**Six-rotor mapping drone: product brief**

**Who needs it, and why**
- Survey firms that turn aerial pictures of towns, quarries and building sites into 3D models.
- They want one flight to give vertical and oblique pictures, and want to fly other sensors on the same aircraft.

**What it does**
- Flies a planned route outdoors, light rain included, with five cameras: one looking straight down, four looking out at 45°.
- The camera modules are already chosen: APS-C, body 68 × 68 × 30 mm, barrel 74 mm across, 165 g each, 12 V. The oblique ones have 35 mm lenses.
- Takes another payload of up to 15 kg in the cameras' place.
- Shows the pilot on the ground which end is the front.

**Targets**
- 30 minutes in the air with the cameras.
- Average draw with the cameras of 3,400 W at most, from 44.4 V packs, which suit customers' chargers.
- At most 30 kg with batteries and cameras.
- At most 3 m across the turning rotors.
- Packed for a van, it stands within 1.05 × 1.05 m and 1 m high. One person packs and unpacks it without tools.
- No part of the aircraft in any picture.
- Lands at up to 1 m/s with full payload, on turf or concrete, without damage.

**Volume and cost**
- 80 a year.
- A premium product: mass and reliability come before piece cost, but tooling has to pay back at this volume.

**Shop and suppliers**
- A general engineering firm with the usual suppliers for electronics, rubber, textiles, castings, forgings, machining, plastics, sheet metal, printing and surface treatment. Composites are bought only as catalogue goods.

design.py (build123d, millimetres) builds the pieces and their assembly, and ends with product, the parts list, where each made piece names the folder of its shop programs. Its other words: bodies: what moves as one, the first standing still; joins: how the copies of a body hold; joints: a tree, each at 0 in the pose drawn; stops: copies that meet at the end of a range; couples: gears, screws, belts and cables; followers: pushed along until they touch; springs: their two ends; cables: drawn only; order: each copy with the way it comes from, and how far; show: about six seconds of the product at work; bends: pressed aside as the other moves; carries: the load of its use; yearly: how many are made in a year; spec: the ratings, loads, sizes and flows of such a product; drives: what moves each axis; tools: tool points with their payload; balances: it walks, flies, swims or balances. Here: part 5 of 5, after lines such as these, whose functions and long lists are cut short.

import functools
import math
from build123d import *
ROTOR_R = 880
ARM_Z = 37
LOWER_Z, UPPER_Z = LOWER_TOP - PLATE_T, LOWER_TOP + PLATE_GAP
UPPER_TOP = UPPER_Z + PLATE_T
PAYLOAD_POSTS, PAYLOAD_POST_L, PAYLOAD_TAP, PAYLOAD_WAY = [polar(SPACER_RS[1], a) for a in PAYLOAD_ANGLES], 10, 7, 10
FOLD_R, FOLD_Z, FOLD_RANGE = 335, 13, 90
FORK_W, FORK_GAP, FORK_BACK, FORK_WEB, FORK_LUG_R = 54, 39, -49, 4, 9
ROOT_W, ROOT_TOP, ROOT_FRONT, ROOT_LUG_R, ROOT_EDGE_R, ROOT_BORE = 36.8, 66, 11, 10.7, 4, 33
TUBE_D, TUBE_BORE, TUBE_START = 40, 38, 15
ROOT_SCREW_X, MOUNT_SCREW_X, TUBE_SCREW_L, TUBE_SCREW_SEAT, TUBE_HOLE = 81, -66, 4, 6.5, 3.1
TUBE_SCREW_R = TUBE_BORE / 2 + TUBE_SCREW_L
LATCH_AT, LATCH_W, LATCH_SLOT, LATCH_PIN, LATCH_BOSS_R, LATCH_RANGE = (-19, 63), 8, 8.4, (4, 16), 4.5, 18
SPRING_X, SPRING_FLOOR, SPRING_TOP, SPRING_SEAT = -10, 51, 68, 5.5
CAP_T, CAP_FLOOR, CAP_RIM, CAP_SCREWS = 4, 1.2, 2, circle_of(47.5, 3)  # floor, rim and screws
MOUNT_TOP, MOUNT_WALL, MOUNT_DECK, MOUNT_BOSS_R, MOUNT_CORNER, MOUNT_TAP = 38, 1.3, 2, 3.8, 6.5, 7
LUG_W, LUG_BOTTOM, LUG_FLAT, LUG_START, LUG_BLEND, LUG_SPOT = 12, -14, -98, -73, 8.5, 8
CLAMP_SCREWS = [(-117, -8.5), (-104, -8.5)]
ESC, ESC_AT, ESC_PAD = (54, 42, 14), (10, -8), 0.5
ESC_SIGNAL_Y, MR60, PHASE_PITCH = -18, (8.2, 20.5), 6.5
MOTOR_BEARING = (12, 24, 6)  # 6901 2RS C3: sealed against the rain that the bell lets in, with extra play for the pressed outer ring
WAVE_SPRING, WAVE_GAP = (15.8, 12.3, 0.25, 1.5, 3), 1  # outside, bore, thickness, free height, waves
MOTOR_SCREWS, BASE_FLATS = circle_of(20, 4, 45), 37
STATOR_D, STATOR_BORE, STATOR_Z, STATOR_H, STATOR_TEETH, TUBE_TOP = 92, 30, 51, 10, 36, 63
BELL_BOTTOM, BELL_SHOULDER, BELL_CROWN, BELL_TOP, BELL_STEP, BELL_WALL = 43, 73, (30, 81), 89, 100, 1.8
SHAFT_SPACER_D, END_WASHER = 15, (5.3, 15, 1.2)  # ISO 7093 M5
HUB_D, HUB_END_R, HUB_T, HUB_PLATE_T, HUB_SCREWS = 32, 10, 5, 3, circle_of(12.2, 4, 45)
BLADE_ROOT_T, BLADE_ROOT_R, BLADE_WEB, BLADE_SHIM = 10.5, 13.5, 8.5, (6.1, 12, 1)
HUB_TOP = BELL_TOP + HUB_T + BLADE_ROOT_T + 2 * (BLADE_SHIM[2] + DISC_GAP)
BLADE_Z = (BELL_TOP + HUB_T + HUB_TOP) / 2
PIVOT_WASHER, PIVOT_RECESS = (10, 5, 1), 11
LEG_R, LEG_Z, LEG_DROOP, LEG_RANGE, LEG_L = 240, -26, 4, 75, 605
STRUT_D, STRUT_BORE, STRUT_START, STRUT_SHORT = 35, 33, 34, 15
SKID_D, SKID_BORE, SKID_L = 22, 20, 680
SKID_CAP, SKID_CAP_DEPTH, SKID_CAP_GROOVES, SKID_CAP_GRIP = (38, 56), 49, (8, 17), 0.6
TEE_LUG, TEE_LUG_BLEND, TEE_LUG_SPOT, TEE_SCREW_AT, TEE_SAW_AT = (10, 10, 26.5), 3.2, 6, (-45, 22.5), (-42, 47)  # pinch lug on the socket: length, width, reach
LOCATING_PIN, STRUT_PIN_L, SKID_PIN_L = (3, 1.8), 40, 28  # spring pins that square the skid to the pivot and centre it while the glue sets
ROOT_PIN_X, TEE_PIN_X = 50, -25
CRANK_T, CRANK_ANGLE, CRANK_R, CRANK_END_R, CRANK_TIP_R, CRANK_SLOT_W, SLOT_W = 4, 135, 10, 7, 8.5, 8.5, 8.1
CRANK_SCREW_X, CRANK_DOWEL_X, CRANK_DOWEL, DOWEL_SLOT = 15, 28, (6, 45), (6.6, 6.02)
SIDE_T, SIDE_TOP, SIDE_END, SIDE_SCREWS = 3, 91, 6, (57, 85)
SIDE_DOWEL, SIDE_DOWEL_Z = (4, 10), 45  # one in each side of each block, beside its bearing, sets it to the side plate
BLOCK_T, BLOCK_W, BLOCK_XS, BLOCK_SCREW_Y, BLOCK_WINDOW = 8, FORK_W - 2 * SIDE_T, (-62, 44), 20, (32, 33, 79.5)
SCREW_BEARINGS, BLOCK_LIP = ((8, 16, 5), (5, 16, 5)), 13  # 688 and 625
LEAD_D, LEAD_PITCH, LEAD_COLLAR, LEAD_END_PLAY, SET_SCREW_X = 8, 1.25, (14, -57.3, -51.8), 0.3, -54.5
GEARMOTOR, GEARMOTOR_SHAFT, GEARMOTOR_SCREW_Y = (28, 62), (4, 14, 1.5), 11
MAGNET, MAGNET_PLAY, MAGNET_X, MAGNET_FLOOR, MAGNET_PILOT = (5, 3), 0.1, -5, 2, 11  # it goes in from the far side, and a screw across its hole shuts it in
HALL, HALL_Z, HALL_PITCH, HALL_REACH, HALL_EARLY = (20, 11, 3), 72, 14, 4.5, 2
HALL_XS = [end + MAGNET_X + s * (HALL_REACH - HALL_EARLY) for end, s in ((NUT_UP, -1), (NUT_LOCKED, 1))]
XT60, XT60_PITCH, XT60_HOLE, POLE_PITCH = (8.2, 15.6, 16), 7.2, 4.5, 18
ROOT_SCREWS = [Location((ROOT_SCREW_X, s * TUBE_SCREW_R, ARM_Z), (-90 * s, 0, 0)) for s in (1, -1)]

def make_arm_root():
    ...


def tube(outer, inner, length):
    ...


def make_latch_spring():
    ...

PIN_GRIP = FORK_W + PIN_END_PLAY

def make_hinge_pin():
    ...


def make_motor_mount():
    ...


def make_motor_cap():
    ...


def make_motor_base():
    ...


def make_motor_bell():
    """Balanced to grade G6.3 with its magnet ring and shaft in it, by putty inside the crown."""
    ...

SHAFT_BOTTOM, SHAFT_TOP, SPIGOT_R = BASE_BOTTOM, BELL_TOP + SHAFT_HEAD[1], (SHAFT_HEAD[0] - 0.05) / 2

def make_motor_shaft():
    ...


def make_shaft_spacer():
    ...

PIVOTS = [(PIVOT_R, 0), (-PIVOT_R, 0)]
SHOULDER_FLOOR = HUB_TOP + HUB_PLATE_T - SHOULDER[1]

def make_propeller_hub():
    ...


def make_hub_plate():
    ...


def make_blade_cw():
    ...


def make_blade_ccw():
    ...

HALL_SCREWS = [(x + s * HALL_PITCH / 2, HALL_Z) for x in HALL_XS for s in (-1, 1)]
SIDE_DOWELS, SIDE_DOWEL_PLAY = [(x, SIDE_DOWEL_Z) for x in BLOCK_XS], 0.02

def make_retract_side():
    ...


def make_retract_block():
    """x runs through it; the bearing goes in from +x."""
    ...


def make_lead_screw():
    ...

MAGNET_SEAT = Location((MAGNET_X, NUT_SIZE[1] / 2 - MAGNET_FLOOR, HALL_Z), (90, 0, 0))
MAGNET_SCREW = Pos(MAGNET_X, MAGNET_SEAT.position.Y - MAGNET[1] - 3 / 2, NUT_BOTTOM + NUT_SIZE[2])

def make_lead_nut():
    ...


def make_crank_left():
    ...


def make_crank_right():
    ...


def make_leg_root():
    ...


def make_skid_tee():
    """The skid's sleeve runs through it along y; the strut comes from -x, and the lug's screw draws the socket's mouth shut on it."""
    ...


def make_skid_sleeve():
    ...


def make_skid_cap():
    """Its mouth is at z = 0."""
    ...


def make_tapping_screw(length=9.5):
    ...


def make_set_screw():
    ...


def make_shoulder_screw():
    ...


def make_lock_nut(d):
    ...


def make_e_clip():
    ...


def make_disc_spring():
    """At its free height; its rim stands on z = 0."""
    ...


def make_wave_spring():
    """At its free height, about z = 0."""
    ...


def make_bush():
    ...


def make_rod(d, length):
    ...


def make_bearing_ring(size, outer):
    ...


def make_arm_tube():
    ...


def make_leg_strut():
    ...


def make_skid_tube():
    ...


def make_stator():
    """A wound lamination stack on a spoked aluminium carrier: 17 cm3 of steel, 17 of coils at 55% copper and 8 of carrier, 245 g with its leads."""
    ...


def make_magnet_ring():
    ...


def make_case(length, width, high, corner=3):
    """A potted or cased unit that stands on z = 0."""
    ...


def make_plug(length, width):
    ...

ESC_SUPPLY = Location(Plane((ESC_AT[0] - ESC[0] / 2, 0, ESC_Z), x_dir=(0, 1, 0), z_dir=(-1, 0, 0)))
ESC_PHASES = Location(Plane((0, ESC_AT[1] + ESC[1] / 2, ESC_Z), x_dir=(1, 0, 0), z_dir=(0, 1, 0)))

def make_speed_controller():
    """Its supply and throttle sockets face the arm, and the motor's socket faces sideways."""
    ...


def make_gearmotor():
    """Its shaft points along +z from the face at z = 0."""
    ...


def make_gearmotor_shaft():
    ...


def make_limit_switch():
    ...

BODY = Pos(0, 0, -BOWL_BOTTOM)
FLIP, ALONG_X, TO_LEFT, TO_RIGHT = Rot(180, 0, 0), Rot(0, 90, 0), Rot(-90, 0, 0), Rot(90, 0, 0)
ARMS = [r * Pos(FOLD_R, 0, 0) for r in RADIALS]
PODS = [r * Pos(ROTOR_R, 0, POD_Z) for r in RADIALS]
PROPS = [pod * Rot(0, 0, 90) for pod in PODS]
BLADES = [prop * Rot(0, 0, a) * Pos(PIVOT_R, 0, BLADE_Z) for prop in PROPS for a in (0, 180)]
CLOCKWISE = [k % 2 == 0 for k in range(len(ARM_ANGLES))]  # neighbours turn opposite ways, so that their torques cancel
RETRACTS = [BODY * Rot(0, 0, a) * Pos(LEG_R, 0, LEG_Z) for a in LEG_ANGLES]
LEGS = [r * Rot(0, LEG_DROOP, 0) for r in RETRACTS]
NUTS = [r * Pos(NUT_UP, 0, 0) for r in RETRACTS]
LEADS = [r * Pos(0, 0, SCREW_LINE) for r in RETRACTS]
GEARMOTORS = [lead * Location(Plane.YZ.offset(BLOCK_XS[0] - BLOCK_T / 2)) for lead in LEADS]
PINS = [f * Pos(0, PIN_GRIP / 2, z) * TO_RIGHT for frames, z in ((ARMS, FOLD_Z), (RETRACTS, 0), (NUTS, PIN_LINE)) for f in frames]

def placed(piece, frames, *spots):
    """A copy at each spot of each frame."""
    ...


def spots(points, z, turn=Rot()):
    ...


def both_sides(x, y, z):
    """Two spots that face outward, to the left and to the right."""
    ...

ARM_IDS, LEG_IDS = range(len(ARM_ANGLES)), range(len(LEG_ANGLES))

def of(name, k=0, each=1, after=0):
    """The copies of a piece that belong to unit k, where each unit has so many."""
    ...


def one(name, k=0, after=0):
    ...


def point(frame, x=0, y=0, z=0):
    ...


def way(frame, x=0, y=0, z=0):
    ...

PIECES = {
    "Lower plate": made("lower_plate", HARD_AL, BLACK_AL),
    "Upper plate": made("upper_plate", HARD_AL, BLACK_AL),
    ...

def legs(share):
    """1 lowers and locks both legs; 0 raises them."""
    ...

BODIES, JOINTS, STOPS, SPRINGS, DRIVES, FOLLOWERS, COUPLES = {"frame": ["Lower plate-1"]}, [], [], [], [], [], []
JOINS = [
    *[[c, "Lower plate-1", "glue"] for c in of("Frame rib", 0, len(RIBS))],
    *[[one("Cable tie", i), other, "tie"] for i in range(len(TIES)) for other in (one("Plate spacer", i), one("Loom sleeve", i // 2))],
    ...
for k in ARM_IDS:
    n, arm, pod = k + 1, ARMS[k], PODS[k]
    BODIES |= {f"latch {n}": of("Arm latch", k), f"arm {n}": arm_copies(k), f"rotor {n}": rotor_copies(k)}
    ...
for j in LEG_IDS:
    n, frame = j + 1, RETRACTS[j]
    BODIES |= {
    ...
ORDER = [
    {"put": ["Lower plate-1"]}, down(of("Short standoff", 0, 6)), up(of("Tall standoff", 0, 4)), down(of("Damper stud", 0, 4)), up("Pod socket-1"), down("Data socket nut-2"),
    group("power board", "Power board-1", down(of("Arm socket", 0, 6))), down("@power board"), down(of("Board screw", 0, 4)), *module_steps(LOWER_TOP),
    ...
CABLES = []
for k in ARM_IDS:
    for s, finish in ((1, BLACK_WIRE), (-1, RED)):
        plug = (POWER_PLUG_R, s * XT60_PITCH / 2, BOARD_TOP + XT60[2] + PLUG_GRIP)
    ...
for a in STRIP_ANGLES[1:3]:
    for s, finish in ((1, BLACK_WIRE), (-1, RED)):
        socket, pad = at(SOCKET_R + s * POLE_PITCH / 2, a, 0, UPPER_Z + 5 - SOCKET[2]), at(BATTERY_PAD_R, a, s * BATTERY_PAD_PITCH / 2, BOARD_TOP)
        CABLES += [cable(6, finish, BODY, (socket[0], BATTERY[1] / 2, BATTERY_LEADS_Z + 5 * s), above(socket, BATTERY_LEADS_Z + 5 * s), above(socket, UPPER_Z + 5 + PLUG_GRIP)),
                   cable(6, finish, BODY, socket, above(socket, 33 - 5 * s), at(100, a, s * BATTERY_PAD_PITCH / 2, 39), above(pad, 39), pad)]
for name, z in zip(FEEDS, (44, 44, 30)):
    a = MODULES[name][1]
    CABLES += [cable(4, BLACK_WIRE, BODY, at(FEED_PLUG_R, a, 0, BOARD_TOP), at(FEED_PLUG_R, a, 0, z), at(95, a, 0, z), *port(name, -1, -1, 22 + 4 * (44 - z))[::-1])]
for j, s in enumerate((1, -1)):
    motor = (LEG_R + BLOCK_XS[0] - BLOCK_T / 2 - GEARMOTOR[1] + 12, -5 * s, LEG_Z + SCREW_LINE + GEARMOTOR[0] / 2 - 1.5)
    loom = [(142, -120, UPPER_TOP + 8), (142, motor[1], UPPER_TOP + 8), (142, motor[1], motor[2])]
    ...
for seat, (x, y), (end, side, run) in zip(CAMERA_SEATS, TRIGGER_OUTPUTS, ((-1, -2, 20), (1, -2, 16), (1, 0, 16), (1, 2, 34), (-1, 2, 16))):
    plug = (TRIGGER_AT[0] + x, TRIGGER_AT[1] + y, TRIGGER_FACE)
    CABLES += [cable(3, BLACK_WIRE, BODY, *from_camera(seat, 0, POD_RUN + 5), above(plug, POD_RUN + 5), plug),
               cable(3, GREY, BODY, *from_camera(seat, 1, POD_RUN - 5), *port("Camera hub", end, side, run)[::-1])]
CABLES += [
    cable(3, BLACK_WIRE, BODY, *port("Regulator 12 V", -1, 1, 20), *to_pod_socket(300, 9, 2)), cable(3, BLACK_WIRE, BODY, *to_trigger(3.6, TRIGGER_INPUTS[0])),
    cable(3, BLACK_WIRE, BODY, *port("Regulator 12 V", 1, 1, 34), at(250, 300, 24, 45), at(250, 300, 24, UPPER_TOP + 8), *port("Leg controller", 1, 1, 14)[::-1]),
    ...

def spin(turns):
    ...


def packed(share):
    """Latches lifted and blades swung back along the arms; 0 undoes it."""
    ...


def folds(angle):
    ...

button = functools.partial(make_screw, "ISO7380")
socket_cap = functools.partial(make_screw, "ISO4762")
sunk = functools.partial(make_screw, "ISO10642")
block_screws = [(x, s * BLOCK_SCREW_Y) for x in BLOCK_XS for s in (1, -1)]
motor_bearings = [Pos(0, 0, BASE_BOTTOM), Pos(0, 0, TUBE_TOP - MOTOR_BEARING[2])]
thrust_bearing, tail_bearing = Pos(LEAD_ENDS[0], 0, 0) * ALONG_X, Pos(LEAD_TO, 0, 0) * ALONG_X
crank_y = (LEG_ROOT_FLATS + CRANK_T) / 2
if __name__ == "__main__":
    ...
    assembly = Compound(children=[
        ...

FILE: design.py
        *placed(make_latch_spring(), ARMS, Pos(LATCH_AT[0] + SPRING_X, 0, SPRING_FLOOR)),  # Latch spring
        *placed(make_hinge_pin(), PINS),  # Hinge pin
        *placed(make_e_clip(), PINS, Pos(0, 0, PIN_GRIP + 0.05)),  # Pin clip
        *placed(make_arm_root(), ARMS),  # Arm root
        *placed(make_bush(), ARMS, *both_sides(0, ROOT_W / 2, FOLD_Z)),  # Hinge bush
        *placed(make_arm_tube(), ARMS, Pos(TUBE_START, 0, ARM_Z) * ALONG_X),  # Arm tube
        *placed(socket_cap(3, TUBE_SCREW_L), ARMS, *ROOT_SCREWS, Pos(ROTOR_R - FOLD_R + MOUNT_SCREW_X, 0, ARM_Z - TUBE_SCREW_R) * FLIP),  # Tube screw, thread lock
        *placed(make_motor_mount(), PODS),  # Motor mount
        *placed(socket_cap(4, 12), PODS, *[Pos(x, -LUG_W / 2, z) * TO_RIGHT for x, z in CLAMP_SCREWS]),  # Clamp screw
        *placed(make_motor_cap(), PODS),  # Motor cap
        *placed(sunk(3, 10), PODS, *spots(CAP_SCREWS, 0, FLIP)),  # Cap screw
        *placed(make_case(*ESC[:2], ESC_PAD), PODS, Pos(*ESC_AT, CAP_FLOOR)),  # Thermal pad
        *placed(make_speed_controller(), PODS),  # Speed controller
        *placed(make_plug(XT60[1], XT60[0]), PODS, ESC_SUPPLY),  # Controller plug
        *placed(make_plug(MR60[1], MR60[0]), PODS, ESC_PHASES),  # Motor plug
        *placed(make_motor_base(), PODS),  # Motor base
        *placed(button(4, 8), PODS, *spots(MOTOR_SCREWS, MOUNT_TOP - MOUNT_DECK, FLIP)),  # Motor screw, thread lock
        *placed(make_stator(), PODS),  # Motor stator
        *placed(make_bearing_ring(MOTOR_BEARING, True), PODS, *motor_bearings),  # Motor bearing outer ring
        *placed(make_bearing_ring(MOTOR_BEARING, False), PODS, *motor_bearings),  # Motor bearing inner ring
        *placed(make_motor_bell(), PROPS),  # Motor bell
        *placed(make_magnet_ring(), PROPS),  # Motor rotor
        *placed(make_motor_shaft(), PROPS),  # Motor shaft
        *placed(make_shaft_spacer(), PROPS, Pos(0, 0, TUBE_TOP + WAVE_GAP)),  # Shaft spacer
        *placed(make_wave_spring(), PROPS, Pos(0, 0, TUBE_TOP + WAVE_GAP / 2)),  # Bearing wave spring
        *placed(tube(END_WASHER[1], END_WASHER[0], END_WASHER[2]), PROPS, Pos(0, 0, SHAFT_BOTTOM) * FLIP),  # Shaft washer
        *placed(button(5, 10), PROPS, Pos(0, 0, SHAFT_BOTTOM - END_WASHER[2]) * FLIP),  # Shaft screw, thread lock
        *placed(make_propeller_hub(), PROPS),  # Propeller hub
        *placed(make_hub_plate(), PROPS, Pos(0, 0, HUB_TOP)),  # Hub plate
        *placed(socket_cap(3, 30), PROPS, *spots(HUB_SCREWS, HUB_TOP + HUB_PLATE_T)),  # Hub screw
        *placed(make_shoulder_screw(), PROPS, *spots(PIVOTS, HUB_TOP + HUB_PLATE_T)),  # Blade pivot screw
        *placed(tube(*PIVOT_WASHER), PROPS, *spots(PIVOTS, SHOULDER_FLOOR, FLIP)),  # Pivot washer
        *placed(make_lock_nut(5), PROPS, *spots(PIVOTS, SHOULDER_FLOOR - PIVOT_WASHER[2], FLIP)),  # Blade pivot nut
        *placed(tube(BLADE_SHIM[1], BLADE_SHIM[0], BLADE_SHIM[2]), BLADES, Pos(0, 0, -BLADE_ROOT_T / 2) * FLIP, Pos(0, 0, BLADE_ROOT_T / 2)),  # Blade washer
        *placed(make_disc_spring(), BLADES, Pos(0, 0, BELL_TOP + HUB_T - BLADE_Z), Pos(0, 0, HUB_TOP - BLADE_Z) * FLIP),  # Blade disc spring
        *placed(make_blade_cw(), [b for k, b in enumerate(BLADES) if CLOCKWISE[k // 2]]),  # Propeller blade CW
        *placed(make_blade_ccw(), [b for k, b in enumerate(BLADES) if not CLOCKWISE[k // 2]]),  # Propeller blade CCW

        *placed(make_retract_block(), RETRACTS, Pos(BLOCK_XS[0], 0, 0), Pos(BLOCK_XS[1], 0, 0) * Rot(0, 0, 180)),  # Retract block
        *placed(button(3, 8), RETRACTS, *spots(block_screws, LOWER_Z - LEG_Z, FLIP), *spots(block_screws, UPPER_TOP - LEG_Z)),  # Block screw, thread lock
        *placed(make_retract_side(), RETRACTS, Pos(0, FORK_W / 2, 0) * TO_RIGHT, Pos(0, -BLOCK_W / 2, 0) * TO_RIGHT),  # Retract side plate
        *placed(make_rod(*SIDE_DOWEL), RETRACTS, *[spot for x, z in SIDE_DOWELS for spot in both_sides(x, FORK_W / 2 - SIDE_DOWEL[1], z)]),  # Block dowel
        *placed(button(4, 10), RETRACTS, *[both_sides(x, FORK_W / 2, z)[side] for side in (0, 1) for x in BLOCK_XS for z in SIDE_SCREWS]),  # Side screw
        *placed(make_limit_switch(), RETRACTS, *[Pos(x, BLOCK_W / 2, HALL_Z) * TO_RIGHT for x in HALL_XS]),  # Limit switch
        *placed(button(3, 6), RETRACTS, *[Pos(x, BLOCK_W / 2 - HALL[2], z) * TO_RIGHT for x, z in HALL_SCREWS]),  # Switch screw
        *placed(make_gearmotor(), GEARMOTORS),  # Retract gearmotor
        *placed(make_gearmotor_shaft(), GEARMOTORS),  # Retract gearmotor shaft
        *placed(button(3, 14), GEARMOTORS, *spots([(GEARMOTOR_SCREW_Y, 0), (-GEARMOTOR_SCREW_Y, 0)], BLOCK_T)),  # Gearmotor screw
        *placed(make_bearing_ring(SCREW_BEARINGS[0], True), LEADS, thrust_bearing),  # Drive bearing outer ring
        *placed(make_bearing_ring(SCREW_BEARINGS[0], False), LEADS, thrust_bearing),  # Drive bearing inner ring
        *placed(make_bearing_ring(SCREW_BEARINGS[1], True), LEADS, tail_bearing),  # Tail bearing outer ring
        *placed(make_bearing_ring(SCREW_BEARINGS[1], False), LEADS, tail_bearing),  # Tail bearing inner ring
        *placed(make_lead_screw(), LEADS),  # Lead screw
        *placed(make_set_screw(), LEADS, Pos(SET_SCREW_X, 0, GEARMOTOR_SHAFT[2] + 5)),  # Set screw
        *placed(make_lead_nut(), NUTS),  # Lead nut
        *placed(make_rod(*MAGNET), NUTS, MAGNET_SEAT),  # Nut magnet
        *placed(make_tapping_screw(), NUTS, MAGNET_SCREW),  # Magnet screw
        *placed(make_leg_root(), LEGS),  # Leg root
        *placed(make_crank_left(), LEGS, Pos(0, crank_y, 0)),  # Leg crank left
        *placed(make_crank_right(), LEGS, Pos(0, -crank_y, 0)),  # Leg crank right
        *placed(sunk(4, 8), LEGS, *both_sides(CRANK_SCREW_X, crank_y + CRANK_T / 2, 0)),  # Crank screw, thread lock
        *placed(make_rod(*CRANK_DOWEL), LEGS, Pos(CRANK_DOWEL_X, CRANK_DOWEL[1] / 2, 0) * TO_RIGHT),  # Crank dowel
        *placed(make_bush(), LEGS, *both_sides(0, crank_y + CRANK_T / 2, 0)),  # Hinge bush
        *placed(make_leg_strut(), LEGS, Pos(STRUT_START, 0, 0) * ALONG_X),  # Leg strut
        *placed(tube(*LOCATING_PIN, STRUT_PIN_L), LEGS, *[Pos(x, STRUT_PIN_L / 2, 0) * TO_RIGHT for x in (ROOT_PIN_X, LEG_L + TEE_PIN_X)]),  # Strut pin
        *placed(make_skid_tee(), LEGS, Pos(LEG_L, 0, 0)),  # Skid tee
        *placed(socket_cap(3, 10), LEGS, Pos(LEG_L + TEE_SCREW_AT[0], TEE_LUG[1] / 2, TEE_SCREW_AT[1]) * TO_LEFT),  # Tee screw
        *placed(make_skid_sleeve(), LEGS, Pos(LEG_L, 0, 0) * TO_RIGHT),  # Skid sleeve
        *placed(make_skid_tube(), LEGS, Pos(LEG_L, SKID_L / 2, 0) * TO_RIGHT * Rot(0, 0, 90)),  # Skid tube
        *placed(tube(*LOCATING_PIN, SKID_PIN_L), LEGS, Pos(LEG_L - SKID_PIN_L / 2, 0, 0) * ALONG_X),  # Skid pin
        *placed(make_skid_cap(), LEGS, *both_sides(LEG_L, SKID_L / 2 - SKID_CAP_DEPTH, 0)),  # Skid cap
    ])

product = {
    "name": "Hexacopter mapping drone",
    "yearly": 80,
    "balances": True,
    "pieces": PIECES,
    "bodies": BODIES,
    "joins": JOINS,
    "joints": JOINTS,
    "stops": STOPS,
    "followers": FOLLOWERS,
    "couples": COUPLES,
    "springs": SPRINGS,
    "bends": [[one("Fold brake", k), one("Arm root", k)] for k in ARM_IDS],
    "drives": DRIVES,
    # With the camera pod taken off, the payload bolts flat on the four posts round this point
    "tools": [{"on": "Payload post-1", "at": point(BODY, z=LOWER_Z - PAYLOAD_POST_L), "payload_kg": 15}],
    "carries": [{"on": of("Payload post", 0, 4), "newtons": 150}],
    "cables": CABLES,
    "order": ORDER,
    "show": [{"light": True, "move": spin(3), "seconds": 1, "steady": True}, {"move": spin(7) | legs(1), "seconds": 1.4, "steady": True},
             {"move": packed(1), "seconds": 0.5}, {"move": folds(FOLD_RANGE), "seconds": 0.9}, {"move": folds(0), "seconds": 0.9}, {"move": packed(0), "seconds": 0.4},
             {"move": spin(11) | legs(0), "seconds": 1.4, "steady": True}],
    # With plates and shells of 7075 and ASA it comes to 26 kg. Power and endurance hold with the camera pod alone; with the full payload it hovers about 20 minutes.
    "spec": {"grams": 22800, "volts": 44.4, "watts": 3400, "run_hours": 0.5, "use": "outdoor", "rpm": 3800,
             "loads": [{"on": "Propeller hub-1", "newtons": 122, "way": [0, 0, 1]}, {"on": "Propeller blade CW-1", "newtons": 2060, "way": way(BLADES[0], x=1)}]},
}
